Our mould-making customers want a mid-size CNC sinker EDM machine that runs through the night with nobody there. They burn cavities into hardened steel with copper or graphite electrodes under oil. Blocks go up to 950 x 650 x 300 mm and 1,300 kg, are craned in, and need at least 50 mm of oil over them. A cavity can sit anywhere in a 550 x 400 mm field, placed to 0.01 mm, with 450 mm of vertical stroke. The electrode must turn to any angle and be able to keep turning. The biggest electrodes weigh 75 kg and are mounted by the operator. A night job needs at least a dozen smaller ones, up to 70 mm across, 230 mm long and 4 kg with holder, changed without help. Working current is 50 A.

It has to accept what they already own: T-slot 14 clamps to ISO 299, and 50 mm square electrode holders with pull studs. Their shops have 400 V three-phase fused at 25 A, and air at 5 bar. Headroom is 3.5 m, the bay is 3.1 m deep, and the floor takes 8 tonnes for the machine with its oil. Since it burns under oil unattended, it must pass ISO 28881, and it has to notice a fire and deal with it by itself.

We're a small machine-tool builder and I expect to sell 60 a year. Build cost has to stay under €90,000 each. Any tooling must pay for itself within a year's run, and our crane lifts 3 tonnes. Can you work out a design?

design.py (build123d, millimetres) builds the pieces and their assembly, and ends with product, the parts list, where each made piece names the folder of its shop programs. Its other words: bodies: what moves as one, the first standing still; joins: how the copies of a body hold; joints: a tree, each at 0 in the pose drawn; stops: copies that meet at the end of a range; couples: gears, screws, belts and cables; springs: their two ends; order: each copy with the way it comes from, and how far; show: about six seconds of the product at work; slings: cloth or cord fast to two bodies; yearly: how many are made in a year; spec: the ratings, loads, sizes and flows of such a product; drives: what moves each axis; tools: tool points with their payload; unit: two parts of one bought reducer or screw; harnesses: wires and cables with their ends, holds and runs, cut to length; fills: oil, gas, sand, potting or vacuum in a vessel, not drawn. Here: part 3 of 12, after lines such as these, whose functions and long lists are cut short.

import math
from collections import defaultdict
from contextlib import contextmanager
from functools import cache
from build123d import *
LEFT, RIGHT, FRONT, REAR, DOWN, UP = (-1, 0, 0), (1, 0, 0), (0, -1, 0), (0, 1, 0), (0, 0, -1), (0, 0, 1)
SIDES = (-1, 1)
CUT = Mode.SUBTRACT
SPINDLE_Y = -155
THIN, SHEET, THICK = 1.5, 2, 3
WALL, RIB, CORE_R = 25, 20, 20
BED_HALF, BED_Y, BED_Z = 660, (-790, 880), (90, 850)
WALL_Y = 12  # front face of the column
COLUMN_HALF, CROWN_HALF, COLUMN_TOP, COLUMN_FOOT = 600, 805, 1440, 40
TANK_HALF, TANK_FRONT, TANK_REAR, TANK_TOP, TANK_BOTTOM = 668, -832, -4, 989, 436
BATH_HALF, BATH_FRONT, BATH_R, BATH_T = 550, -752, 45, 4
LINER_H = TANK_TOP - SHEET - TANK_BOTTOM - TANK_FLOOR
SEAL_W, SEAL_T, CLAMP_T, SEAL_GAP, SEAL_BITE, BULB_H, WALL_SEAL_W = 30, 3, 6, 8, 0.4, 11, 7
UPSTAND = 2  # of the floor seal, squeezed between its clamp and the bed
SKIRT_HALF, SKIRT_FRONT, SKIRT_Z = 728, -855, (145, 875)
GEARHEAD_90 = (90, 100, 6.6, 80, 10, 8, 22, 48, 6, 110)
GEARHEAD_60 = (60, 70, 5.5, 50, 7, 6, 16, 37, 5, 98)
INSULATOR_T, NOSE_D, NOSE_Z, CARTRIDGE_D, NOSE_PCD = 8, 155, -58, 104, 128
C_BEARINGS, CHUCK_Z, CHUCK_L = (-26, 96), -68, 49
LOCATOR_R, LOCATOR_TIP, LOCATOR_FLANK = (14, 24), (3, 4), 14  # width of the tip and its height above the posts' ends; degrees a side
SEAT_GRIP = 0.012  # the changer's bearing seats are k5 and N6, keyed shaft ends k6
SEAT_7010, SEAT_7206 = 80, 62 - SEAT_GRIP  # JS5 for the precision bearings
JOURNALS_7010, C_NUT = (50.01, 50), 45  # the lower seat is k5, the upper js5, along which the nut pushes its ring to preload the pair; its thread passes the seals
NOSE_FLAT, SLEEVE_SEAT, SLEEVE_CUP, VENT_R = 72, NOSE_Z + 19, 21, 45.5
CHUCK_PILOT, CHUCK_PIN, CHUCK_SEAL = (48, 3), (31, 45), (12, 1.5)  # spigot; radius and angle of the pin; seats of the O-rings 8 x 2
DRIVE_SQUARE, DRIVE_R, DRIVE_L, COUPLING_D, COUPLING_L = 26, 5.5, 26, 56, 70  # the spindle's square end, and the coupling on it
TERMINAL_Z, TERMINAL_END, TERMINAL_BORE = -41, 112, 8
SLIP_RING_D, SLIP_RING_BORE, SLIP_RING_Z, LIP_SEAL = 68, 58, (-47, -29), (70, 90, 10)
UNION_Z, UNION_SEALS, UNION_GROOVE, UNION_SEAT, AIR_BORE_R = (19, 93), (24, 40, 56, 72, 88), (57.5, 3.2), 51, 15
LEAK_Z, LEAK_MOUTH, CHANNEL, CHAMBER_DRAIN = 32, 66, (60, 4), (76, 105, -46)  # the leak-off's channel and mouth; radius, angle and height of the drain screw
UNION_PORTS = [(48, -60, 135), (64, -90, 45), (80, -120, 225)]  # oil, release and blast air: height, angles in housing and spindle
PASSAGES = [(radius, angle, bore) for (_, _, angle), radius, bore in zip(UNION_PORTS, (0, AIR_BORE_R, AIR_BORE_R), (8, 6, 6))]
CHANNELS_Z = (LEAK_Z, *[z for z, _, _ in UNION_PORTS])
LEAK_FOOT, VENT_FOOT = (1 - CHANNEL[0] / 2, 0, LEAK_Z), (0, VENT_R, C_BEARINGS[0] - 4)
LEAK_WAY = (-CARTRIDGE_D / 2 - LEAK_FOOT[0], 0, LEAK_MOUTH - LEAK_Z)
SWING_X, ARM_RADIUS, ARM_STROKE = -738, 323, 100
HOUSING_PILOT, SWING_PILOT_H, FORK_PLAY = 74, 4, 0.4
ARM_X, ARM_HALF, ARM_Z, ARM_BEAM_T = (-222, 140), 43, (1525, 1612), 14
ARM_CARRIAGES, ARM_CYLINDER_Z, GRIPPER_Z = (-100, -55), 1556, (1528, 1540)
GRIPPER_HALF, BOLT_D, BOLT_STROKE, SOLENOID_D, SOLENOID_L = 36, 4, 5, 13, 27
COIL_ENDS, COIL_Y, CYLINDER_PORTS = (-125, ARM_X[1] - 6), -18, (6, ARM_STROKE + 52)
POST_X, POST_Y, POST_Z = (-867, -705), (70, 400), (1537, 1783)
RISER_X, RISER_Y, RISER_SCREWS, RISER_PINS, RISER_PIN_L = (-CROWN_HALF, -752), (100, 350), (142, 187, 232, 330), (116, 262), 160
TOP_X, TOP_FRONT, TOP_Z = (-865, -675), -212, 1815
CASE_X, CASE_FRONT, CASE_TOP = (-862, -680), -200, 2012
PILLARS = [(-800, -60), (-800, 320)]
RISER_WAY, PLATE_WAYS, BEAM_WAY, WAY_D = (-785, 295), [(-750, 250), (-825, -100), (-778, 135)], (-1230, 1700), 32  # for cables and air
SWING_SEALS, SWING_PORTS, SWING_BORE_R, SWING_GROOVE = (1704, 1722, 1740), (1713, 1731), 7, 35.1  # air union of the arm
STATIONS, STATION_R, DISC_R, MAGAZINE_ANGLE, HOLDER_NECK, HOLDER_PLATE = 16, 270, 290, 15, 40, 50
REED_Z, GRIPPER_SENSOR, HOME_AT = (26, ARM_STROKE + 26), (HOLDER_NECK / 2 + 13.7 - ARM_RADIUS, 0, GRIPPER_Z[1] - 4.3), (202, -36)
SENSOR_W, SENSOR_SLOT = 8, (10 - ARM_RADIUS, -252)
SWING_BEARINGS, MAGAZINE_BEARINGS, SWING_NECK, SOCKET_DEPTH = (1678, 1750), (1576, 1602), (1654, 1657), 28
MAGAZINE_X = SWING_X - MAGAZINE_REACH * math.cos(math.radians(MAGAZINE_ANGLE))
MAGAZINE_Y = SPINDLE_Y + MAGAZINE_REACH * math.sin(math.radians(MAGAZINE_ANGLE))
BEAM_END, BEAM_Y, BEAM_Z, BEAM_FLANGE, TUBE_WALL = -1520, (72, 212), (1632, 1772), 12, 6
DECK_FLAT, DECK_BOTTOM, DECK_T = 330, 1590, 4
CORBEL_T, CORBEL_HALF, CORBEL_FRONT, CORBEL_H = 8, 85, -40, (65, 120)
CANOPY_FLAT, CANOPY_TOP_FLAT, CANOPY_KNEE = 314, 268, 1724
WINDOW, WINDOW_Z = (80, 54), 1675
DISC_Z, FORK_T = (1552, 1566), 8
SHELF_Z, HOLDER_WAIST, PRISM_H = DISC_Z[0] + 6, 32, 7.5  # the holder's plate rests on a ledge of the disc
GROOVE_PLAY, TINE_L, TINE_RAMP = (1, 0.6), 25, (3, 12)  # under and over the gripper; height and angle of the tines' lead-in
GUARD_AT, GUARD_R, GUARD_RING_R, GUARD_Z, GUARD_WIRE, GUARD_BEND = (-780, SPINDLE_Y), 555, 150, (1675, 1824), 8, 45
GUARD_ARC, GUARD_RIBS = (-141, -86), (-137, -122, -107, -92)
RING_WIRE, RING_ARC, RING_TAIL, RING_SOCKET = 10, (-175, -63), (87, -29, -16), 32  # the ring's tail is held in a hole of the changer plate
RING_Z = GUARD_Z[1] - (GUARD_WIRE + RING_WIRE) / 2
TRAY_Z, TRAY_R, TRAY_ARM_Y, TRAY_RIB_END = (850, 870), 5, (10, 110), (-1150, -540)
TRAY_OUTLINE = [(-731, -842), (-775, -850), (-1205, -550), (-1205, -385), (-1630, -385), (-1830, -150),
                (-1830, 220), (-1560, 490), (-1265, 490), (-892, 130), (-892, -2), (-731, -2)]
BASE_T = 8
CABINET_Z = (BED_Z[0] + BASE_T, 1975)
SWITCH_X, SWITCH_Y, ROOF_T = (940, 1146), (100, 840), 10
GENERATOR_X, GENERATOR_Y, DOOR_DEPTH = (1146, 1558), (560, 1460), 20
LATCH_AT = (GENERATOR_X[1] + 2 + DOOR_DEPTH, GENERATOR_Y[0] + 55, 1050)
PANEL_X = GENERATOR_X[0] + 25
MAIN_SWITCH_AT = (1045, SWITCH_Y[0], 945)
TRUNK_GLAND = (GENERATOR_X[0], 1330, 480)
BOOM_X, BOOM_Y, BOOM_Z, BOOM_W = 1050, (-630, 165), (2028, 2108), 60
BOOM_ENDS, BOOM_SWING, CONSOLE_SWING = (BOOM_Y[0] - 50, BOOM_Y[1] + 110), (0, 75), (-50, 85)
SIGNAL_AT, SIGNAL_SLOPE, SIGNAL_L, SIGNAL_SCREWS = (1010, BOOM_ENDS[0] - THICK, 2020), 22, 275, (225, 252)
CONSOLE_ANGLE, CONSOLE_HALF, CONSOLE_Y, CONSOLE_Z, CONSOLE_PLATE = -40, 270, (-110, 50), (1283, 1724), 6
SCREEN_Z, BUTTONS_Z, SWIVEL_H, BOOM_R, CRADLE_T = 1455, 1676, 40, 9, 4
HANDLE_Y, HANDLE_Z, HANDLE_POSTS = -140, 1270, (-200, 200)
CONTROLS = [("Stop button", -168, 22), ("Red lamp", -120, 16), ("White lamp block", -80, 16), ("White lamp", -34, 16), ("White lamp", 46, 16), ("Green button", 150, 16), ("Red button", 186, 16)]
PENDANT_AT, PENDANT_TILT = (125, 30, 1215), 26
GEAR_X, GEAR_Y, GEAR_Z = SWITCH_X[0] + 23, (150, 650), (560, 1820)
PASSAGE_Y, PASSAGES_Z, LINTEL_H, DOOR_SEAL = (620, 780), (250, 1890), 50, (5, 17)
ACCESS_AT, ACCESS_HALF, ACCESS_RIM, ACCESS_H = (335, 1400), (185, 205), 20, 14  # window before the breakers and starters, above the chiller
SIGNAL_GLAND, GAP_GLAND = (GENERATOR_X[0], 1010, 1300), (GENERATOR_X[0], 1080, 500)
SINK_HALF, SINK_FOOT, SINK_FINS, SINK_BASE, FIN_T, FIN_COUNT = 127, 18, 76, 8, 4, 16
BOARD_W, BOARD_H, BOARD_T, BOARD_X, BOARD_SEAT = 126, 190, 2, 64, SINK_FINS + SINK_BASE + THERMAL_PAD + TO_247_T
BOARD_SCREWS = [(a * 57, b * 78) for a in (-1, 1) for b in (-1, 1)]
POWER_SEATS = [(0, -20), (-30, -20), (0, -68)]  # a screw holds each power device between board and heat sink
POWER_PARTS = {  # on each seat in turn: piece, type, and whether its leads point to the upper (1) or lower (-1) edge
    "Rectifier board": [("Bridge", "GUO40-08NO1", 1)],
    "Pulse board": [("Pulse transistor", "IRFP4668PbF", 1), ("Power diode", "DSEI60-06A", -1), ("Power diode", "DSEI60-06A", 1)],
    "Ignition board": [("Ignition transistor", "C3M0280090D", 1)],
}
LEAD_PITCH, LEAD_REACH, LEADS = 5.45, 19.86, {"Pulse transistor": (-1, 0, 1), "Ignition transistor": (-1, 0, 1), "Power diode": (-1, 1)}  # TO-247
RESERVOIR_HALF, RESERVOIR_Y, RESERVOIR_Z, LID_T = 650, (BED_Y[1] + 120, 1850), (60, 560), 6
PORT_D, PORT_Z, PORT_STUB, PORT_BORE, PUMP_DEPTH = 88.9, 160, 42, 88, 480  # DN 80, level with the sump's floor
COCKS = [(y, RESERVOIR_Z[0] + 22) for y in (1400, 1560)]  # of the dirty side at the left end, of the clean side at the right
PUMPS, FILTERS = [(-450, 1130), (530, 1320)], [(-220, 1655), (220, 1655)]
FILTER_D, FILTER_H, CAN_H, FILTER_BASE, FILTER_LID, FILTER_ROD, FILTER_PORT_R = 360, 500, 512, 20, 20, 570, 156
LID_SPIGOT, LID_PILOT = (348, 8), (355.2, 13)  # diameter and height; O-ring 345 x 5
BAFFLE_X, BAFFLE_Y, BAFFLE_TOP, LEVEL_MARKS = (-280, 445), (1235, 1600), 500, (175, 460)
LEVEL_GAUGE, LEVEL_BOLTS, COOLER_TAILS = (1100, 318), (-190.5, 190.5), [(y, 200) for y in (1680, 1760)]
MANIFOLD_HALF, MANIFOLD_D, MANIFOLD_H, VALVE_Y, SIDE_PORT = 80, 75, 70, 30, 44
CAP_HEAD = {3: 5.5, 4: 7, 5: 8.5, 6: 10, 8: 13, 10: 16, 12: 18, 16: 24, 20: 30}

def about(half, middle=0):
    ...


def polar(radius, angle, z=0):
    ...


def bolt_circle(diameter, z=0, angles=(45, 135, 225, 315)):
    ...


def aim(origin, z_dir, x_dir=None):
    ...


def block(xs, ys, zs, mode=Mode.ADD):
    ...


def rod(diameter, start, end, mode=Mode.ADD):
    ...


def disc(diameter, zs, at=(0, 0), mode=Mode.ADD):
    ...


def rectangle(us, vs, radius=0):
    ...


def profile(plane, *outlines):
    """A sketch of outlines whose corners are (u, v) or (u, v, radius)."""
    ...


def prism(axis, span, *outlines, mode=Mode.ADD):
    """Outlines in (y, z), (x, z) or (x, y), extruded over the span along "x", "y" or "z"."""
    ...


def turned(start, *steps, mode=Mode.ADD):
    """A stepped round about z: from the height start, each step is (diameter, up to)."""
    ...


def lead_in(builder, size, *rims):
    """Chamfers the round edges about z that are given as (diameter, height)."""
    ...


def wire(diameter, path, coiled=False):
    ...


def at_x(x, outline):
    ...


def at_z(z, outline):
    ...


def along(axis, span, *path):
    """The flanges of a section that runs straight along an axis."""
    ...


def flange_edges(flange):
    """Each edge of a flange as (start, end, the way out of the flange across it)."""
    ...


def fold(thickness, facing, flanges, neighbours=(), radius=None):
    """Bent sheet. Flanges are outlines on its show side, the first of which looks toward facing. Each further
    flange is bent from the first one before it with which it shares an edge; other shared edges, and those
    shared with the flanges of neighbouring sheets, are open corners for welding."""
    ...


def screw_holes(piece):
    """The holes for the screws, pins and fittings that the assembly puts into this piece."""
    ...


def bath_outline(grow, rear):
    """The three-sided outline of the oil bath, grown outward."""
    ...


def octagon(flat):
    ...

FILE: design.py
def make_spindle_housing():
    (lower, upper), top = C_BEARINGS, C_BEARINGS[1] + 16
    with BuildPart() as housing:
        turned(NOSE_Z, (NOSE_D, -INSULATOR_T), (CARTRIDGE_D, top))
        turned(NOSE_Z, (LIP_SEAL[1], lower), (SEAT_7010, lower + 16), (72, UNION_Z[0]), (50.3, UNION_Z[1]), (72, upper), (SEAT_7010, top), mode=CUT)
        lead_in(housing, 2, (NOSE_D, NOSE_Z))
        lead_in(housing, 1, (LIP_SEAL[1], NOSE_Z), (SEAT_7010, lower), (50.3, UNION_Z[0]), (SEAT_7010, top), (CARTRIDGE_D, top))
        for (diameter, width), heights in ((UNION_GROOVE, UNION_SEALS), (CHANNEL, CHANNELS_Z)):  # rotary seals and the channels between them
            for z in heights:
                disc(diameter, about(width / 2, z), mode=CUT)
        for x, y, _ in bolt_circle(NOSE_PCD):
            disc(12, (NOSE_Z, -INSULATOR_T), (x, y), CUT)
            disc(SLEEVE_CUP, (NOSE_Z, SLEEVE_SEAT), (x, y), CUT)
        for side in SIDES:  # flats for the air block and the current terminal
            block((side * NOSE_FLAT, side * NOSE_D), about(40), (NOSE_Z, -INSULATOR_T), CUT)
        screw_holes("Spindle housing")
        with Locations(aim(LEAK_FOOT, LEAK_WAY), aim(VENT_FOOT, UP)):  # the drill's point, where these two bores break into their chambers
            Cone(0, 2, 0.7, align=(Align.CENTER, Align.CENTER, Align.MAX), mode=CUT)
    return housing.part


def drive_square(grow=0):
    return rectangle(about(DRIVE_SQUARE / 2 + grow), about(DRIVE_SQUARE / 2 + grow), DRIVE_R + grow)


def make_spindle():
    (lower, upper), top = C_BEARINGS, C_BEARINGS[1] + 16
    floor = CHUCK_Z + CHUCK_PILOT[1]
    with BuildPart() as spindle:
        turned(CHUCK_Z, (97, NOSE_Z - 1), (LIP_SEAL[0], SLIP_RING_Z[0]), (SLIP_RING_BORE + 0.06, lower), (JOURNALS_7010[0], lower + 17), (49.95, upper - 1),
               (JOURNALS_7010[1], top - 2), (C_NUT - 2.5, top + 1), (C_NUT, top + 14))  # shaft seats 7010, KM 9 thread
        revolve(profile(Plane.XZ, [(24, top - 2), (26, top - 8), (26, top - 2)]), Axis.Z, mode=CUT)  # opens the seals at 18 degrees
        lead_in(spindle, 1, (LIP_SEAL[0], SLIP_RING_Z[0]), (C_NUT, top + 14))
        prism("z", (top + 14, top + 14 + DRIVE_L), drive_square())
        disc(CHUCK_PILOT[0], (CHUCK_Z, floor), mode=CUT)
        for (z, *_), (radius, angle, bore) in zip(UNION_PORTS, PASSAGES):  # from the union to the chuck
            rod(bore, polar(radius, angle, floor), polar(radius, angle, z + 4), CUT)
            rod(CHUCK_SEAL[0], polar(radius, angle, floor), polar(radius, angle, floor + CHUCK_SEAL[1]), CUT)
            rod(4, polar(radius, angle, z), polar(26, angle, z), CUT)
        screw_holes("Spindle")
    return spindle.part


def make_slip_ring():
    with BuildPart() as ring:
        disc(SLIP_RING_D, SLIP_RING_Z)
        disc(SLIP_RING_BORE, SLIP_RING_Z, mode=CUT)
        lead_in(ring, 1, (SLIP_RING_BORE, SLIP_RING_Z[0]))
    return ring.part


def make_insulating_coupling():
    """Its square socket is 0.06 tight on the spindle, so that it drives without play; the gearhead's 82 N m press the flats with 45 MPa."""
    shaft, key, length = GEARHEAD_90[6], GEARHEAD_90[8], COUPLING_L
    with BuildPart() as coupling:
        disc(COUPLING_D, (0, length))
        prism("z", (0, DRIVE_L + 1), drive_square(-0.03), mode=CUT)
        prism("z", (0, 2), drive_square(0.1), mode=CUT)  # starts it on the square
        disc(shaft - 0.05, (length - 29, length), mode=CUT)
        lead_in(coupling, 1, (COUPLING_D, 0), (COUPLING_D, length), (shaft, length))
        with BuildSketch(Plane.XY.offset(length)):
            SlotCenterPoint((0, shaft / 2), (0, shaft / 2 + 0.4 * key), key)
        extrude(amount=-24, mode=CUT)
    return coupling.part


def make_air_block():
    with BuildPart() as manifold:
        block((-NOSE_FLAT - 16, -NOSE_FLAT), about(26), (NOSE_Z + 2, -16))
        screw_holes("Air block")
    return manifold.part


def make_current_terminal():
    low, high = about(11, TERMINAL_Z)
    with BuildPart() as terminal:
        prism("y", about(14), [(NOSE_FLAT, low), (TERMINAL_END, low), (TERMINAL_END, high), (80, high), (80, -12), (NOSE_FLAT, -12)])
        screw_holes("Current terminal")
    return terminal.part


# ---------------------------------------------------------------- Electrode changer


def make_changer_riser():
    with BuildPart() as riser:
        block(RISER_X, RISER_Y, (COLUMN_TOP, POST_Z[0]))
        block((RISER_X[0], RISER_WAY[0] + 15), about(18, RISER_WAY[1]), (COLUMN_TOP, POST_Z[0]), CUT)
        screw_holes("Changer riser")
    return riser.part


def make_changer_post():
    with BuildPart() as post:
        block(POST_X, POST_Y, POST_Z)
        prism("z", (POST_Z[0] + WALL, POST_Z[1]), rectangle((POST_X[0] + RIB, POST_X[1] - 14), (POST_Y[0] + 30, POST_Y[1] - 30), 12), mode=CUT)
        prism("x", (POST_X[0], POST_X[0] + 14), [(POST_Y[0], 1690), (POST_Y[0], POST_Z[1]), (-30, POST_Z[1]), (-30, POST_Z[1] - 8)])
        for x in (-831, -788):  # for a transport lock
            rod(12, (x, POST_Y[0], 1650), (x, POST_Y[0] + 22, 1650), CUT)
        disc(WAY_D, (POST_Z[0], POST_Z[0] + WALL), RISER_WAY, CUT)
        rod(WAY_D, (POST_X[0], sum(BEAM_Y) / 2, BEAM_WAY[1]), (POST_X[0] + RIB, sum(BEAM_Y) / 2, BEAM_WAY[1]), CUT)
        screw_holes("Changer post")
    return post.part


def make_changer_plate():
    with BuildPart() as plate:
        block(TOP_X, (TOP_FRONT, POST_Y[1]), (POST_Z[1], TOP_Z))
        disc(GEARHEAD_60[3], (POST_Z[1], TOP_Z), (SWING_X, SPINDLE_Y), CUT)  # planetary square 60 mount
        disc(HOUSING_PILOT, (POST_Z[1], POST_Z[1] + SWING_PILOT_H + 0.5), (SWING_X, SPINDLE_Y), CUT)
        for at in PILLARS:
            disc(8, (TOP_Z - 18, TOP_Z), at, CUT)
        for at in PLATE_WAYS:
            disc(WAY_D, (POST_Z[1], TOP_Z), at, CUT)
        screw_holes("Changer plate")
    return plate.part


def changer_case_facets():
    (left, right), zs = CASE_X, (TOP_Z, CASE_TOP)
    plan = [(left, POST_Y[1]), (left, CASE_FRONT + 16), (left + 16, CASE_FRONT), (right, CASE_FRONT), (right, POST_Y[1])]
    return along("z", zs, plan[-1], *plan[:4]), [at_z(CASE_TOP, plan), *along("z", zs, *plan[3:])]


def make_changer_case():
    walls, lid = changer_case_facets()
    with BuildPart() as case:
        fold(THIN, REAR, walls, lid)
    return case.part


def make_changer_case_top():
    walls, lid = changer_case_facets()
    with BuildPart() as top:
        fold(THIN, UP, lid, walls)
        screw_holes("Changer case top")
    return top.part


def bearing_housing(diameter, top, pilot, bearings, waist, piece, grooves=()):
    """Its spigot, pilot high, brings it into line with the gear drive."""
    lower, upper = bearings
    with BuildPart() as housing:
        turned(lower - 2, (diameter, top - 12), (112, top), (HOUSING_PILOT - 0.07, top + pilot))
        turned(lower - 2, (SEAT_7206, lower + 16), (56, lower + 19), (waist, upper - 3), (56, upper), (SEAT_7206, top + pilot), mode=CUT)
        lead_in(housing, 1, (diameter, lower - 2), (SEAT_7206, lower - 2), (waist, lower + 19), (SEAT_7206, top + pilot), (HOUSING_PILOT, top + pilot))
        for z in grooves:  # O-rings 30 x 3 and the channels between them
            disc(SWING_GROOVE, about(2, z), mode=CUT)
        screw_holes(piece)
    return housing.part


def make_swing_housing():
    return bearing_housing(84, POST_Z[1], SWING_PILOT_H, SWING_BEARINGS, 30.3, "Swing housing", SWING_SEALS + SWING_PORTS)


def make_magazine_housing():
    return bearing_housing(74, BEAM_Z[0] - DECK_T, DECK_T + CORBEL_T - 0.5, MAGAZINE_BEARINGS, 50, "Magazine housing")


def journal(bearings, top):
    """The steps of a shaft from its shoulder up: shaft seats 7206, KM 6 thread."""
    return (38, bearings[0]), (30 + SEAT_GRIP, bearings[1] + 13), (27.5, bearings[1] + 16), (30, top)


def drive_socket(builder, top, depth):
    """Takes the keyed shaft 16 of a gear drive."""
    shaft, key = GEARHEAD_60[6], GEARHEAD_60[8]
    disc(shaft, (top - depth, top), mode=CUT)
    lead_in(builder, 1, (shaft, top), (30, top))
    with BuildSketch(Plane.XY.offset(top)) as keyway:
        SlotCenterPoint((0, shaft / 2 - 1), (0, shaft / 2 + 0.4 * key), key)
    extrude(keyway.sketch, 3 - depth, mode=CUT)

def make_swing_shaft():
    top = TOP_Z - 10
    with BuildPart() as shaft:
        turned(ARM_Z[1], (86, 1632), (62, SWING_NECK[0]), (56, SWING_NECK[1]), (62, 1666), *journal(SWING_BEARINGS, top))
        drive_socket(shaft, top, SOCKET_DEPTH)
        for side, z in zip(SIDES, SWING_PORTS):  # air to the cylinder
            disc(4, (ARM_Z[1], z + 3), (0, side * SWING_BORE_R), CUT)
            rod(3, (0, side * SWING_BORE_R, z), (0, side * 16, z), CUT)
        screw_holes("Swing shaft")
    return shaft.part


def make_arm_beam():
    with BuildPart() as beam:
        block(ARM_X, about(ARM_HALF), (ARM_Z[1] - ARM_BEAM_T, ARM_Z[1]))
        disc(30, ARM_Z, mode=CUT)  # for the air lines
        screw_holes("Arm beam")
    return beam.part


def make_arm_end():
    with BuildPart() as end:
        block((ARM_X[1] - 12, ARM_X[1]), about(ARM_HALF), (ARM_Z[0], ARM_Z[1] - ARM_BEAM_T))
        rod(16, (ARM_X[1] - 12, 0, ARM_CYLINDER_Z), (ARM_X[1], 0, ARM_CYLINDER_Z), CUT)
        disc(5, (ARM_Z[0], ARM_Z[0] + 10), (COIL_ENDS[1], -COIL_Y), CUT)
        rod(7, (ARM_X[1] - 12, -COIL_Y, ARM_Z[0] + 9), (ARM_X[1] - 3, -COIL_Y, ARM_Z[0] + 9), CUT)  # for the coiled line's socket
        screw_holes("Arm end")
    return end.part


@cache
def make_arm_side():
    with BuildPart() as side:
        prism("y", about(THIN / 2), rectangle(ARM_X, ARM_Z, 2))
        screw_holes("Arm side")
    return side.part


def make_arm_slide():
    top = ARM_Z[1] - ARM_BEAM_T - 16
    with BuildPart() as slide:
        prism("y", about(18), [(-120, GRIPPER_Z[1]), (-52, GRIPPER_Z[1]), (-52, top - 8, 5.5), (-38, top - 8), (-38, top), (-120, top)])
        rod(6, (-72, 0, ARM_CYLINDER_Z), (-52, 0, ARM_CYLINDER_Z), CUT)
        screw_holes("Arm slide")
    return slide.part


def make_gripper(flat=False):
    """flat leaves out the tines' lead-ins and the sensor's slot."""
    with BuildPart() as gripper:
        half = [(-60, GRIPPER_HALF), (-ARM_RADIUS - 10, GRIPPER_HALF), (-ARM_RADIUS - TINE_L, 27)]
        prism("z", GRIPPER_Z, [(x, side * y, 3) for side in SIDES for x, y in half[::side]])
        seat = (HOLDER_NECK + FORK_PLAY) / 2  # takes the holder's lower groove, while the magazine's fork is in the upper one
        disc(2 * seat, GRIPPER_Z, (-ARM_RADIUS, 0), CUT)
        prism("z", GRIPPER_Z, [(-ARM_RADIUS - x, side * y) for side in SIDES for x, y in [(0, seat), (12, seat), (26, seat + 4)][::side]], mode=CUT)
        if not flat:
            tip, (rise, angle) = -ARM_RADIUS - TINE_L, TINE_RAMP
            for side, z in zip(SIDES, GRIPPER_Z):
                prism("y", about(GRIPPER_HALF), [(tip, z), (tip, z - side * rise), (tip + rise / math.tan(math.radians(angle)), z)], mode=CUT)
            with BuildSketch(Plane.XY.offset(GRIPPER_SENSOR[2])):  # the sensor lies under the holder's collar, and ends 0.7 from its neck
                SlotCenterPoint((sum(SENSOR_SLOT) / 2, 0), (SENSOR_SLOT[1], 0), SENSOR_W)
            extrude(amount=GRIPPER_Z[1] - GRIPPER_SENSOR[2], mode=CUT)
        disc(5, GRIPPER_Z, (COIL_ENDS[0], COIL_Y), CUT)
        screw_holes("Gripper")
    return gripper.part


def make_magazine_beam():
    span = (BEAM_END, POST_X[0] - BEAM_FLANGE)
    with BuildPart() as beam:
        prism("x", span, rectangle(BEAM_Y, BEAM_Z, 10))
        prism("x", span, rectangle(*[(low + TUBE_WALL, high - TUBE_WALL) for low, high in (BEAM_Y, BEAM_Z)], 10 - TUBE_WALL), mode=CUT)
        rod(WAY_D, *[(BEAM_WAY[0], BEAM_Y[0] + y, BEAM_WAY[1]) for y in (0, TUBE_WALL)], CUT)
        screw_holes("Magazine beam")
    return beam.part


def make_magazine_corbel():  # carries the magazine's bearings and motor beside the beam
    floor, (low, high) = BEAM_Z[0], CORBEL_H
    cheek = [(CORBEL_FRONT, floor), (BEAM_Y[0], floor), (BEAM_Y[0], floor + high), (CORBEL_FRONT, floor + low)]
    xs = about(CORBEL_HALF, MAGAZINE_X)
    with BuildPart() as corbel:
        fold(CORBEL_T, DOWN, [at_z(floor, rectangle(xs, (CORBEL_FRONT, BEAM_Y[0]))), *[at_x(x, cheek) for x in xs]], radius=12)
        disc(HOUSING_PILOT + 1, (floor, floor + CORBEL_T), (MAGAZINE_X, MAGAZINE_Y), CUT)
        screw_holes("Magazine corbel")
    return corbel.part


def make_beam_flange():
    with BuildPart() as flange:
        prism("x", (POST_X[0] - BEAM_FLANGE, POST_X[0]), rectangle(POST_Y, (POST_Z[0] + 3, POST_Z[1] - 3), 3))
        rod(WAY_D, *[(POST_X[0] - x, sum(BEAM_Y) / 2, BEAM_WAY[1]) for x in (0, BEAM_FLANGE)], CUT)
        screw_holes("Beam flange")
    return flange.part


def make_magazine_deck():
    plan = octagon(DECK_FLAT)
    with BuildPart() as deck:
        fold(DECK_T, UP, [at_z(BEAM_Z[0], plan), *along("z", (DECK_BOTTOM, BEAM_Z[0]), *plan, plan[0])])
        block((DECK_FLAT - DECK_T, DECK_FLAT), (-120, -55), (DECK_BOTTOM, BEAM_Z[0] - 12), CUT)  # the pull stud passes here
        disc(HOUSING_PILOT + 1, (BEAM_Z[0] - DECK_T, BEAM_Z[0]), mode=CUT)
        screw_holes("Magazine deck")
    return deck.part


def make_magazine_hood():
    top, bottom = BEAM_Z[1] + THIN, BEAM_Z[0] + 0.5
    gap = (BEAM_Y[0] - 2 - MAGAZINE_Y, BEAM_Y[1] + 2 - MAGAZINE_Y)

    def sides(flat):  # the two sides toward the column stop short of the beam
        plan = octagon(flat)
        pairs = list(zip(plan, plan[1:] + plan[:1]))
        return [(plan[0], (flat, gap[0])), ((sum(plan[1]) - gap[1], gap[1]), plan[2]), *pairs[2:]]

    slopes = [at_z(top, inner) + at_z(CANOPY_KNEE, outer[::-1]) for inner, outer in zip(sides(CANOPY_TOP_FLAT), sides(CANOPY_FLAT))]
    walls = [at_z(CANOPY_KNEE, outer) + at_z(bottom, outer[::-1]) for outer in sides(CANOPY_FLAT)]
    with BuildPart() as hood:
        fold(THIN, UP, [at_z(top, octagon(CANOPY_TOP_FLAT)), *slopes, *walls])
        prism("y", (-CANOPY_FLAT - 1, THIN + 1 - CANOPY_FLAT), rectangle(about(WINDOW[0] / 2), about(WINDOW[1] / 2, WINDOW_Z), 9), mode=CUT)
        screw_holes("Magazine hood")
    return hood.part


def make_magazine_window():
    with BuildPart() as window:
        prism("y", (0, 8), rectangle(about(WINDOW[0] / 2 + 15), about(WINDOW[1] / 2 + 14), 3))
        screw_holes("Magazine window")
    return window.part


def make_magazine_spindle():
    top = BEAM_Z[0] - 2
    with BuildPart() as spindle:
        turned(1523, (46, DISC_Z[1]), (74, DISC_Z[1] + 7), *journal(MAGAZINE_BEARINGS, top))
        chamfer(spindle.edges().filter_by(GeomType.CIRCLE).group_by(Axis.Z)[0], 3)
        drive_socket(spindle, top, SOCKET_DEPTH)
        screw_holes("Magazine spindle")
    return spindle.part


def disc_pocket(width, back, radius):
    """Open outward, with a flared mouth."""
    return [(x, side * y, r) for side in SIDES for x, y, r in [(-back, width / 2, radius), (12, width / 2, 0), (30, width / 2 + 6, 0)][::side]]


def plate_pocket():
    return disc_pocket(HOLDER_PLATE + FORK_PLAY, HOLDER_PLATE / 2 + 3, 6.5)


def make_magazine_disc():
    """Each pocket's ledge carries a holder's square plate, and its parallel sides keep the plate's angle within half a degree."""
    slot, pocket = profile(Plane.XY, disc_pocket(HOLDER_WAIST + 2, HOLDER_WAIST / 2 + 2, 4)), profile(Plane.XY, plate_pocket())
    with BuildPart() as plate:
        with BuildSketch(Plane.XY.offset(DISC_Z[0])):
            Circle(DISC_R)
            Circle(23.3, mode=CUT)
            with PolarLocations(STATION_R, STATIONS):
                add(slot, mode=CUT)
        extrude(amount=DISC_Z[1] - DISC_Z[0])
        with BuildSketch(Plane.XY.offset(SHELF_Z)):
            with PolarLocations(STATION_R, STATIONS):
                add(pocket)
        extrude(amount=DISC_Z[1] - SHELF_Z, mode=CUT)
        screw_holes("Magazine disc")
    return plate.part


@cache
def make_magazine_fork():
    """A star of forks that keep the holders from sliding off the disc; they carry no weight."""
    mouth = [(-34, 12, 4.5), (0, 12, 0), (0, 19.45, 0), (9, 19.45, 0), (21, 23, 0)]  # the tips spring over the holder's neck with 55 N
    outline = profile(Plane.XY, rectangle((-58, 20), about(27), 3))
    slot = profile(Plane.XY, [(x, side * y, radius) for side in SIDES for x, y, radius in mouth[::side]])
    with BuildPart() as forks:
        with BuildSketch():
            Circle(STATION_R - 40)
            Circle(STATION_R - 60, mode=CUT)
            with PolarLocations(STATION_R, STATIONS):
                add(outline)
                Circle(HOLDER_NECK / 2, mode=CUT)
                add(slot, mode=CUT)
        extrude(amount=-FORK_T)
        screw_holes("Magazine fork")
    return forks.part


def locator_section(seat, low, high):
    """The flanks of the chuck's locators and of the holder's prisms, between two heights above the face on which the posts seat."""
    slope = math.tan(math.radians(LOCATOR_FLANK))
    return [(side * (LOCATOR_TIP[0] / 2 + (z - LOCATOR_TIP[1]) * slope), seat + z) for side in SIDES for z in (low, high)[::side]]


def make_electrode_holder():
    """From below: the electrode's clamp, the gripper's groove, the fork's groove, the square plate with its prisms, and the pull stud."""
    (low, high), top, half = GRIPPER_Z, DISC_Z[0] + 20, HOLDER_PLATE / 2
    groove = (low - GROOVE_PLAY[0], high + GROOVE_PLAY[1])
    with BuildPart(mode=Mode.PRIVATE) as jaws:
        block((LOCATOR_R[0] - 1, half), about(7), (top, top + PRISM_H))
        prism("x", (0, half), locator_section(top, LOCATOR_TIP[1] - 1.5, PRISM_H), mode=CUT)
    with BuildPart(mode=Mode.PRIVATE) as runner:  # lifts the plate onto the disc's ledge at 27 degrees
        prism("y", about(half), [(half - 4, SHELF_Z), (half, SHELF_Z), (half, SHELF_Z + 2)])
    with BuildPart() as holder:
        turned(low - 5, (HOLDER_PLATE, groove[0]), (HOLDER_NECK, groove[1]), (HOLDER_PLATE, DISC_Z[0] - FORK_T - 1), (HOLDER_NECK, DISC_Z[0] - 1),
               (HOLDER_WAIST, top), (14, top + 24), (19.8, top + 36))
        lead_in(holder, 1, *[(HOLDER_PLATE, z) for z in groove], (19.8, top + 36))
        prism("z", (SHELF_Z, top), rectangle(about(half), about(half), 3))
        with PolarLocations(0, 4):
            add(jaws.part)
            add(runner.part, mode=CUT)
        for angle in range(0, 360, 90):  # upright slots for the gripper's bolt
            with BuildSketch(Plane(polar(HOLDER_NECK / 2, angle, (low + high) / 2), UP, polar(1, angle))) as slot:
                SlotOverall(BOLT_D + 3, BOLT_D + 0.6)
            extrude(slot.sketch, -6, mode=CUT)
        turned(low - 5, (20, high), (6, top + 36), mode=CUT)  # the electrode's seat and the flushing bore
    return holder.part


def guard_hoop_path():
    low, high = GUARD_Z
    with BuildLine(mode=Mode.PRIVATE) as path:
        for side, angle in zip(SIDES, GUARD_ARC):
            aside = side * GUARD_BEND
            leg = [(math.sqrt(GUARD_RING_R**2 - aside**2) - 5, aside, high), (GUARD_R, aside, high), (GUARD_R, aside, low + GUARD_BEND)]
            leg = [Vector(point).rotate(Axis.Z, angle) for point in leg]
            FilletPolyline(*leg, radius=GUARD_BEND)
            TangentArc(leg[-1], polar(GUARD_R, angle, low), tangent=DOWN)
        CenterArc((0, 0, low), GUARD_R, GUARD_ARC[0], GUARD_ARC[1] - GUARD_ARC[0])
    return path.wire()


def guard_rib_path():
    low, high = GUARD_Z
    with BuildLine(mode=Mode.PRIVATE) as path:
        FilletPolyline((GUARD_RING_R - 5, 0, high), (GUARD_R, 0, high), (GUARD_R, 0, low + GUARD_WIRE / 2), radius=GUARD_BEND)
    return path.wire()


def ring_corner():
    return Vector(GUARD_RING_R, 35).rotate(Axis.Z, RING_ARC[1])


def guard_ring_path():
    with BuildLine(mode=Mode.PRIVATE) as path:
        arc = CenterArc((0, 0, 0), GUARD_RING_R, RING_ARC[0], RING_ARC[1] - RING_ARC[0])
        FilletPolyline(arc @ 1, ring_corner(), RING_TAIL, radius=20)
    return path.wire()


def make_guard_hoop():
    with BuildPart() as hoop:
        wire(GUARD_WIRE, guard_hoop_path())
    return hoop.part


@cache
def make_guard_rib():
    with BuildPart() as rib:
        wire(GUARD_WIRE, guard_rib_path())
    return rib.part


def make_guard_ring():
    with BuildPart() as ring:
        wire(RING_WIRE, guard_ring_path())
    return ring.part


def make_guard_bracket():
    seat = RING_Z - RING_WIRE / 2
    with BuildPart() as bracket:
        fold(4, UP, along("x", (-1020, -895), (BEAM_Y[1] - 10, BEAM_Z[1] + 4), (20, BEAM_Z[1] + 4), (-150, seat), (-235, seat)))
        screw_holes("Guard bracket")
    return bracket.part


def make_drip_tray():
    with BuildPart() as pan:
        prism("z", (TRAY_Z[0], TRAY_Z[0] + SHEET), [(x, y, TRAY_R) for x, y in TRAY_OUTLINE])
    return pan.part


def tray_rim_path():
    """The middle of the rim, which is welded shut on its side toward the tank."""
    corners = []
    edges = flange_edges(at_z((TRAY_Z[0] + SHEET + TRAY_Z[1]) / 2, TRAY_OUTLINE))
    for (_, _, before), (corner, _, out) in zip(edges[-1:] + edges, edges):
        corners.append(corner - (before + out) * SHEET / (1 + before.dot(out)))
    seam = (corners[0] + corners[-1]) / 2
    with BuildLine(mode=Mode.PRIVATE) as path:
        FilletPolyline(seam - (0, 0.5, 0), *corners, seam + (0, 0.5, 0), radius=TRAY_R)
    return path.wire()


def make_tray_rim():
    path = tray_rim_path()
    with BuildPart() as rim:
        with BuildSketch(Plane(path @ 0, x_dir=UP, z_dir=path % 0)):
            Rectangle(TRAY_Z[1] - TRAY_Z[0] - SHEET, SHEET)
        sweep(path=path)
    return rim.part


def make_tool_tray():
    outline = rectangle(about(75), about(120))
    with BuildPart() as pan:
        fold(SHEET, DOWN, [at_z(0, outline), *along("z", (0, 16), *outline, outline[0])])
    return pan.part


def make_tray_angle():
    with BuildPart() as angle:
        fold(THICK, RIGHT, along("y", (TRAY_OUTLINE[0][1], -60), (-SKIRT_HALF, TRAY_Z[0] - 40), (-SKIRT_HALF, TRAY_Z[0]), (-SKIRT_HALF - 40, TRAY_Z[0])))
        screw_holes("Tray angle")
    return angle.part


def make_tray_arm():
    span, zs = (-1750, -BED_HALF - 10), (TRAY_Z[0] - 40, TRAY_Z[0])
    with BuildPart() as arm:
        prism("x", span, rectangle(TRAY_ARM_Y, zs, 6))
        prism("x", span, rectangle((TRAY_ARM_Y[0] + 3, TRAY_ARM_Y[1] - 3), (zs[0] + 3, zs[1] - 3), 3), mode=CUT)
    return arm.part


def make_tray_rib():
    (x, end), zs = TRAY_RIB_END, (TRAY_Z[0] - 40, TRAY_Z[0])
    with BuildPart() as rib:
        prism("y", (end, TRAY_ARM_Y[0]), rectangle(about(10, x), zs, 4))
        prism("y", (end, TRAY_ARM_Y[0]), rectangle(about(10 - SHEET, x), (zs[0] + SHEET, zs[1] - SHEET), 2), mode=CUT)
    return rib.part


def make_tray_arm_foot():
    with BuildPart() as foot:
        prism("x", (-BED_HALF - 10, -BED_HALF), [(4, 804), (50, 804), (50, 690), (140, 690), (140, 856), (4, 856)])
        screw_holes("Tray arm foot")
    return foot.part


# ---------------------------------------------------------------- Cabinets, boom and console


def make_cabinet_base():
    plan = [(BED_HALF, SWITCH_Y[0]), (SWITCH_X[1], SWITCH_Y[0]), (SWITCH_X[1], GENERATOR_Y[0]), (GENERATOR_X[1], GENERATOR_Y[0]),
            (GENERATOR_X[1], GENERATOR_Y[1]), (GENERATOR_X[0], GENERATOR_Y[1]), (SWITCH_X[0], SWITCH_Y[1]), (BED_HALF, SWITCH_Y[1])]
    with BuildPart() as base:
        fold(BASE_T, DOWN, [at_z(BED_Z[0], plan), at_x(BED_HALF, rectangle(SWITCH_Y, (BED_Z[0], BED_Z[0] + 130)))], radius=12)
        for foot in AT["Cabinet foot"]:
            disc(16, (BED_Z[0], CABINET_Z[0]), (foot.position.X, foot.position.Y), CUT)
        screw_holes("Cabinet base")
    return base.part


def cabinet_shell(xs, ys, thickness):
    """Three walls with a return at each side of the opening, which looks to the right."""
    (left, right), (front, rear) = xs, ys
    fold(thickness, RIGHT, along("z", CABINET_Z, (right, front + 30), (right, front), (left, front), (left, rear), (right, rear), (right, rear - 30)))


def make_switch_cabinet():
    with BuildPart() as shell:
        cabinet_shell(SWITCH_X, SWITCH_Y, THICK)
        rod(22.5, MAIN_SWITCH_AT, Vector(MAIN_SWITCH_AT) + (0, THICK, 0), CUT)
        rod(50.5, (SWITCH_X[0], 420, 1790), (SWITCH_X[0] + THICK, 420, 1790), CUT)
        screw_holes("Switch cabinet")
    return shell.part


def make_switch_cabinet_roof():
    with BuildPart() as roof:
        prism("z", (0, ROOF_T), rectangle(SWITCH_X, SWITCH_Y, 6))
        disc(40, (0, ROOF_T), (BOOM_X, BOOM_Y[1]), CUT)
        screw_holes("Switch cabinet roof")
    return roof.part


def make_switch_cabinet_panel():
    x, y = SWITCH_X[1], GENERATOR_Y[0]
    with BuildPart() as panel:
        fold(SHEET, LEFT, along("z", (CABINET_Z[0] + 2, CABINET_Z[1]), (x, SWITCH_Y[0] + 2), (x, y), (x + 35, y)))
        prism("x", (x, x + SHEET), rectangle(*map(about, ACCESS_HALF, ACCESS_AT), 6), mode=CUT)
        screw_holes("Switch cabinet panel")
    return panel.part


def make_generator_cabinet():
    with BuildPart() as shell:
        cabinet_shell(GENERATOR_X, GENERATOR_Y, SHEET)
        prism("x", (GENERATOR_X[0], GENERATOR_X[0] + SHEET), *[rectangle(PASSAGE_Y, about(50, z), 20) for z in PASSAGES_Z], mode=CUT)
        prism("y", (GENERATOR_Y[1] - SHEET, GENERATOR_Y[1]),
              *[rectangle(about(112, fan.position.X), about(112, fan.position.Z)) for fan in AT["Filter fan"] + AT["Exhaust fan"]], mode=CUT)
        rod(50.5, TRUNK_GLAND, Vector(TRUNK_GLAND) + (SHEET, 0, 0), CUT)
        screw_holes("Generator cabinet")
    return shell.part


def make_generator_roof():
    with BuildPart() as roof:
        prism("z", (0, THICK), rectangle(GENERATOR_X, GENERATOR_Y, 4))
    return roof.part


def make_generator_door():
    x, outline = LATCH_AT[0], rectangle(GENERATOR_Y, CABINET_Z)
    with BuildPart() as door:
        fold(SHEET, RIGHT, [at_x(x, outline), *along("x", (x - DOOR_DEPTH, x), *outline, outline[0])])
        rod(22.5, LATCH_AT, Vector(LATCH_AT) - (SHEET, 0, 0), CUT)
    return door.part


def make_mounting_plate():
    front, rear = GENERATOR_Y[0] + 40, GENERATOR_Y[1] - 40
    wall = GENERATOR_X[0] + SHEET + THICK
    with BuildPart() as plate:
        fold(THICK, RIGHT, along("z", (620, 1820), (wall, front), (wall, front + 30), (PANEL_X, front + 30), (PANEL_X, rear - 30), (wall, rear - 30), (wall, rear)))
        rod(64, SIGNAL_GLAND, (PANEL_X, *SIGNAL_GLAND[1:]), CUT)
        screw_holes("Mounting plate")
    return plate.part


def make_gear_plate():
    (front, rear), wall = GEAR_Y, SWITCH_X[0] + THICK + SHEET
    with BuildPart() as plate:
        fold(SHEET, RIGHT, along("z", GEAR_Z, (wall, front - 16), (wall, front), (GEAR_X, front), (GEAR_X, rear), (wall, rear), (wall, rear + 16)))
        screw_holes("Gear plate")
    return plate.part


@cache
def make_cabinet_lintel():  # turned over, it is also the sill; its holes lie inside the door's seal
    with BuildPart() as lintel:
        block((GENERATOR_X[1] - SHEET, GENERATOR_X[1]), (GENERATOR_Y[0] + 30, GENERATOR_Y[1] - 30), (CABINET_Z[1] - LINTEL_H, CABINET_Z[1]))
        screw_holes("Cabinet lintel")
    return lintel.part


def heat_sink_section():
    """Fins between two feet, and on the base three ribs that carry two boards."""
    top, pitch = SINK_FINS + SINK_BASE, (2 * SINK_HALF - FIN_T) / (FIN_COUNT - 1)
    half = [(13, BOARD_SEAT), (13, top), (SINK_HALF - 12, top), (SINK_HALF - 12, BOARD_SEAT), (SINK_HALF, BOARD_SEAT), (SINK_HALF, FIN_T),
            (SINK_HALF + SINK_FOOT, FIN_T), (SINK_HALF + SINK_FOOT, 0), (SINK_HALF - FIN_T, 0), (SINK_HALF - FIN_T, SINK_FINS)]
    for k in range(1, FIN_COUNT // 2):
        x = SINK_HALF - FIN_T / 2 - k * pitch
        half += [(x + FIN_T / 2, SINK_FINS), (x + 1.5, THICK), (x - 1.5, THICK), (x - FIN_T / 2, SINK_FINS)]
    return half + [(-x, z) for x, z in half[::-1]]


@cache
def make_heat_sink():
    with BuildPart() as sink:
        prism("y", about(BOARD_H / 2), heat_sink_section())
        screw_holes("Heat sink")
    return sink.part


@cache
def generator_board(piece):
    with BuildPart() as board:
        prism("z", (0, BOARD_T), rectangle(about(BOARD_W / 2), about(BOARD_H / 2)))
        for at in BOARD_SCREWS:
            disc(4.3, (0, BOARD_T), at, CUT)
        for (device, _, side), (x, y) in zip(POWER_PARTS[piece], POWER_SEATS):
            disc(3.6, (0, BOARD_T), (x, y), CUT)
            for k in LEADS.get(device, ()):
                disc(1.5, (0, BOARD_T), (x + k * LEAD_PITCH, y + side * LEAD_REACH), CUT)
    return board.part


def make_rectifier_board():
    return generator_board("Rectifier board")


def make_pulse_board():
    return generator_board("Pulse board")


def make_ignition_board():
    return generator_board("Ignition board")


def make_boom():
    with BuildPart() as boom:
        prism("y", BOOM_ENDS, rectangle(about(BOOM_W / 2), BOOM_Z, BOOM_R))
        prism("y", BOOM_ENDS, rectangle(about(BOOM_W / 2 - TUBE_WALL), (BOOM_Z[0] + TUBE_WALL, BOOM_Z[1] - TUBE_WALL), BOOM_R - TUBE_WALL), mode=CUT)
        for y in BOOM_Y:
            disc(30, (BOOM_Z[0], BOOM_Z[0] + TUBE_WALL), (0, y), CUT)
        screw_holes("Boom")
    return boom.part


def make_boom_cap(piece="Boom cap"):
    with BuildPart() as cap:
        prism("y", about(THICK / 2), rectangle(about(BOOM_W / 2), BOOM_Z, BOOM_R))
        if PORTS[f"{piece}-1"]:
            screw_holes(piece)
    return cap.part


def make_boom_front_cap():
    return make_boom_cap("Boom front cap")


def make_signal_arm():
    with BuildPart() as arm:
        prism("x", (0, SIGNAL_L), rectangle((-40, 0), about(30), 4))
        prism("x", (0, SIGNAL_L), rectangle((SHEET - 40, -SHEET), about(30 - SHEET), 2), mode=CUT)
        screw_holes("Signal arm")
    return arm.part


def make_console_post():
    zs = (CONSOLE_Z[1] + 8, BOOM_Z[0] - SWIVEL_H + 20)
    with BuildPart() as post:
        disc(60, zs)
        disc(60 - 2 * TUBE_WALL, zs, mode=CUT)
        screw_holes("Console post")
    return post.part


def make_post_flange():
    with BuildPart() as flange:
        disc(96, (0, 8))
        disc(50, (0, 8), mode=CUT)
        screw_holes("Post flange")
    return flange.part


def console_plan():
    half = [(CONSOLE_HALF, CONSOLE_Y[0]), (CONSOLE_HALF, CONSOLE_Y[1] - 80), (CONSOLE_HALF - 80, CONSOLE_Y[1])]
    return [(side * x, y) for side in SIDES for x, y in half[::side]]


def make_console_case():
    zs, lip = (CONSOLE_Z[0] + CONSOLE_PLATE, CONSOLE_Z[1] - CONSOLE_PLATE), CONSOLE_HALF - 110
    with BuildPart() as case:
        fold(SHEET, REAR, along("z", zs, (-lip, CONSOLE_Y[1]), *console_plan(), (lip, CONSOLE_Y[1])))
        prism("y", (CONSOLE_Y[0], CONSOLE_Y[0] + SHEET), rectangle(about(236), about(146, SCREEN_Z), 2), mode=CUT)
        for _, x, thread in CONTROLS:
            rod(thread + 0.4, (x, CONSOLE_Y[0], BUTTONS_Z), (x, CONSOLE_Y[0] + SHEET, BUTTONS_Z), CUT)
        screw_holes("Console case")
    return case.part


def make_console_top():
    with BuildPart() as top:
        prism("z", (-CONSOLE_PLATE, 0), [(x, y, 4) for x, y in console_plan()])
        disc(50, (-CONSOLE_PLATE, 0), mode=CUT)
        screw_holes("Console top")
    return top.part


def make_console_bottom():
    with BuildPart() as bottom:
        prism("z", (0, CONSOLE_PLATE), [(x, y, 4) for x, y in console_plan()])
        screw_holes("Console bottom")
    return bottom.part


def make_console_back():
    with BuildPart() as back:
        prism("y", (0, THIN), rectangle(about(CONSOLE_HALF - 82), CONSOLE_Z, 3))
        with BuildSketch(Plane.XZ):
            with Locations((0, sum(CONSOLE_Z) / 2)), GridLocations(14, 280, 18, 2):
                SlotOverall(60, 5, rotation=90)
        extrude(amount=-THIN, mode=CUT)
        screw_holes("Console back")
    return back.part


def make_switch_plate():
    with BuildPart() as plate:
        prism("y", (-1, 0), rectangle(about(206), about(31), 2))
        for _, x, thread in CONTROLS:
            rod(thread + 0.4, (x, -1, 0), (x, 0, 0), CUT)
    return plate.part


def make_console_handle():
    with BuildPart() as handle:
        disc(16, about(262))
        chamfer(handle.edges().filter_by(GeomType.CIRCLE), 1)
    return handle.part


@cache
def make_handle_lug():
    with BuildPart() as lug:
        prism("x", about(8), [(HANDLE_Y + 8, HANDLE_Z - 5), (CONSOLE_Y[0] + 60, HANDLE_Z - 5), (CONSOLE_Y[0] + 60, CONSOLE_Z[0]),
                              (CONSOLE_Y[0], CONSOLE_Z[0]), (HANDLE_Y + 8, HANDLE_Z + 5)])
        screw_holes("Handle lug")
    return lug.part


def make_pendant_cradle():
    _, y, z = PENDANT_AT
    down, out = Vector(polar(1, 270 - PENDANT_TILT)), Vector(polar(1, 180 - PENDANT_TILT))
    heel = Vector(y, z) + down * 262
    toe = heel + out * 30
    with BuildPart() as cradle:
        fold(CRADLE_T, DOWN, along("x", about(58), (y - 60, CONSOLE_Z[0] - CRADLE_T), (y, CONSOLE_Z[0] - CRADLE_T), (y, z), (heel.X, heel.Y), (toe.X, toe.Y)))
        with Locations(Pos(0, toe.X, toe.Y) * Rot(-PENDANT_TILT, 0, 0)):  # notch for the cord
            Box(24, 44, 10, mode=CUT)
        screw_holes("Pendant cradle")
    return cradle.part


# ---------------------------------------------------------------- Dielectric unit


def make_reservoir():
    (front, rear), (bottom, top) = RESERVOIR_Y, RESERVOIR_Z
    with BuildPart() as trough:
        fold(THICK, UP, along("x", about(RESERVOIR_HALF), (front + 35, top), (front, top), (front, bottom), (rear, bottom), (rear, top), (rear - 35, top)))
        rod(PORT_D, (0, front, PORT_Z), (0, front + THICK, PORT_Z), CUT)
        screw_holes("Reservoir")
    return trough.part


def reservoir_end(holes):
    with BuildPart() as end:
        prism("x", about(THICK / 2), rectangle(RESERVOIR_Y, RESERVOIR_Z, 3))
        for diameter, at in holes:
            rod(diameter, (-THICK, *at), (THICK, *at), CUT)
    return end.part


def make_reservoir_end_left():
    return reservoir_end([(16.5, (LEVEL_GAUGE[0], LEVEL_GAUGE[1] + z)) for z in LEVEL_BOLTS] + [(22.5, COCKS[0])])


def make_reservoir_end_right():
    return reservoir_end([(22.5, at) for at in (*COOLER_TAILS, COCKS[1])])


def make_reservoir_baffle():
    """It shuts in the filters' outlets, the fill pump and the chiller's tails."""
    (left, right), (front, middle), rear, floor = BAFFLE_X, BAFFLE_Y, RESERVOIR_Y[1] - THICK, RESERVOIR_Z[0] + THICK
    with BuildPart() as baffle:
        fold(THICK, REAR, along("z", (floor, BAFFLE_TOP), (RESERVOIR_HALF, front), (right, front), (right, middle), (left, middle), (left, rear)))
        prism("x", about(THICK, left), [(rear, floor), (rear - THICK, floor), (rear, floor + THICK)], mode=CUT)
    return baffle.part


@cache
def make_reservoir_skid():
    with BuildPart() as skid:
        prism("x", about(RESERVOIR_HALF), rectangle(about(50), (0, RESERVOIR_Z[0]), 8))
        prism("x", about(RESERVOIR_HALF), rectangle(about(46), (4, RESERVOIR_Z[0] - 4), 4), mode=CUT)
    return skid.part


def make_reservoir_lid():
    with BuildPart() as lid:
        prism("z", (0, LID_T), rectangle(about(RESERVOIR_HALF + THICK), (RESERVOIR_Y[0] + 2, RESERVOIR_Y[1]), 5))
        for at in PUMPS:
            disc(140, (0, LID_T), at, CUT)
        for at in FILTERS:
            disc(100, (0, LID_T), at, CUT)
        screw_holes("Reservoir lid")
    return lid.part


@cache
def make_filter_can():
    with BuildPart() as can:
        disc(FILTER_D, (0, CAN_H))
        disc(FILTER_D - 2 * SHEET, (0, CAN_H), mode=CUT)
    return can.part


@cache
def make_filter_base():
    with BuildPart() as base:
        disc(FILTER_D + 12, (0, FILTER_BASE))
        disc(16, (0, FILTER_BASE), mode=CUT)
        with Locations((0, 0, FILTER_BASE)), PolarLocations(22, 4):  # clean oil falls back through these
            Hole(7)
    return base.part


@cache
def make_filter_lid():
    """It presses on the cartridge's end, and seals radially in the can, however the pressure bows it."""
    with BuildPart() as lid:
        turned(0, LID_SPIGOT, LID_PILOT, (FILTER_D + 12, FILTER_LID))
        disc(17, (0, FILTER_LID), mode=CUT)
        screw_holes("Filter lid")
    return lid.part


def make_oil_manifold():
    """The fill valve, on the left, opens the pump's port to the bath's."""
    with BuildPart() as manifold:
        block(about(MANIFOLD_HALF), (0, MANIFOLD_D), about(MANIFOLD_H / 2))
        rod(21, (0, 0, 0), (0, VALVE_Y, 0), CUT)
        rod(36, (0, 0, 0), (0, 2.4, 0), CUT)  # O-ring 30 x 3
        screw_holes("Oil manifold")
    return manifold.part

# ---------------------------------------------------------------- Bought parts


@cache
def make_cap_screw(size, length):
    with BuildPart() as screw:
        turned(-length, (size, 0), (CAP_HEAD[size], size))
        with BuildSketch(Plane.XY.offset(size)):
            RegularPolygon(0.4 * size, 6, major_radius=False)
        extrude(amount=-size / 2, mode=CUT)
    return screw.part


@cache
def make_button_screw(size, length):
    height = 0.55 * size
    with BuildPart() as screw:
        revolve(profile(Plane.XZ, [(0, -length), (size / 2, -length), (size / 2, 0), (0.95 * size, 0), (0.86 * size, 0.4 * height), (0.45 * size, height), (0, height)]), Axis.Z)
        with BuildSketch(Plane.XY.offset(height)):
            RegularPolygon(0.3 * size, 6, major_radius=False)
        extrude(amount=-0.3 * size, mode=CUT)
    return screw.part


@cache
def make_ring(outside, bore, length, start=0):
    """Support bearings, buffers and ring nuts."""
    with BuildPart() as ring:
        disc(outside, (start, start + length))
        disc(bore, (start, start + length), mode=CUT)
    return ring.part


@cache
def make_o_ring(bore, cord):
    with BuildPart() as ring:
        Torus((bore + cord) / 2, cord / 2)
    return ring.part


@cache
def make_rotary_seal():
    with BuildPart() as seal:
        revolve(profile(Plane.XZ, rectangle((24.9, 26.7), about(1.5))), Axis.Z)
        Torus(27.85, 1.3)
    return seal.part


def make_lip_seal():
    shaft, outside, width = LIP_SEAL
    inner, outer = shaft / 2, outside / 2
    with BuildPart() as seal:
        revolve(profile(Plane.XZ, [(inner + 1, 0), (outer, 0), (outer, width), (outer - 2, width), (outer - 2, 2.5), (inner + 3, 2.5),
                                   (inner + 3, width - 2), (inner + 1, width - 2), (inner - 0.3, width - 4), (inner + 1, 2.5)]), Axis.Z)
    return seal.part


def make_floor_seal():
    """Its bulb of 10 is squeezed to 8 between the clamp and the tank; its upstand shuts the joint between the clamp and the bed."""
    width = SEAL_GAP + SEAL_BITE
    middle = SEAL_BITE - width / 2
    with BuildPart() as seal:
        prism("z", (0, SEAL_T), bath_outline(middle - 2, WALL_Y) + bath_outline(-SEAL_W, WALL_Y)[::-1])
        prism("z", (SEAL_T, SEAL_T + CLAMP_T), bath_outline(UPSTAND + SEAL_BITE - SEAL_W, WALL_Y) + bath_outline(-SEAL_W, WALL_Y)[::-1])
        with BuildLine() as path:
            FilletPolyline(*at_z(BULB_H / 2, bath_outline(middle, SHEET)), radius=BATH_R + middle)
        with BuildSketch(Plane(path.wire() @ 0, UP, path.wire() % 0)) as bulb:
            SlotOverall(BULB_H, width)
            SlotOverall(BULB_H - 4, width - 4, mode=CUT)
        sweep(bulb.sketch, path.wire())
        screw_holes("Floor seal")
    return seal.part


@cache
def make_wall_seal():
    """Its height of 8 is squeezed to 6 between the tank and the track."""
    spans = (BATH_HALF, BATH_HALF + WALL_SEAL_W), (TANK_REAR, SHEET + SEAL_BITE)
    outline = rectangle(*spans)[:2] + rectangle(*spans, 2)[2:]
    with BuildPart() as seal:
        prism("z", about(LINER_H / 2), outline)
        prism("z", about(LINER_H / 2), rectangle(*[(low + THIN, high - THIN) for low, high in spans], 1), mode=CUT)
    return seal.part


@cache
def make_dowel(diameter, length):
    with BuildPart() as dowel:
        disc(diameter, (0, length))
        lead_in(dowel, diameter / 10, (diameter, 0), (diameter, length))
    return dowel.part


@cache
def make_bored_round(bore, start, *steps):
    """Grommets and clinch nuts."""
    with BuildPart() as part:
        turned(start, *steps)
        disc(bore, (start, steps[-1][1]), mode=CUT)
    return part.part


@cache
def make_outer_ring(bore, outside, width, ball, sealed=False):
    mean, middle = (bore + outside) / 4, width / 2
    shoulder, relief = mean + 0.2 * ball, mean + 0.47 * ball
    with BuildPart() as ring:
        with BuildSketch(Plane.XZ):
            Polygon((shoulder, 0), (outside / 2, 0), (outside / 2, width), (relief, width), (relief, middle), (shoulder, middle), align=None)
            with Locations((mean, middle)):
                Circle(0.52 * ball, mode=CUT)
        revolve(axis=Axis.Z)
        chamfer(ring.edges().filter_by(GeomType.CIRCLE).group_by(SortBy.RADIUS)[-1], 1)
        for z in (0.5, width - 0.5) if sealed else ():
            revolve(profile(Plane.XZ, rectangle((mean - 0.3 * ball + 0.2, relief), about(0.3, z))), Axis.Z)
    return ring.part


@cache
def make_inner_ring(bore, outside, width, ball, balls):
    mean = (bore + outside) / 4
    with BuildPart() as ring:
        revolve(profile(Plane.XZ, rectangle((bore / 2, mean - 0.3 * ball), (0, width))), Axis.Z)
        chamfer(ring.edges().filter_by(GeomType.CIRCLE).group_by(SortBy.RADIUS)[0], 1)
        revolve(profile(Plane.XZ, rectangle(about(0.12 * ball, mean), about(0.43 * width, width / 2))), Axis.Z)  # cage
        with Locations((0, 0, width / 2)), PolarLocations(mean, balls):
            Sphere(ball / 2)
    return ring.part
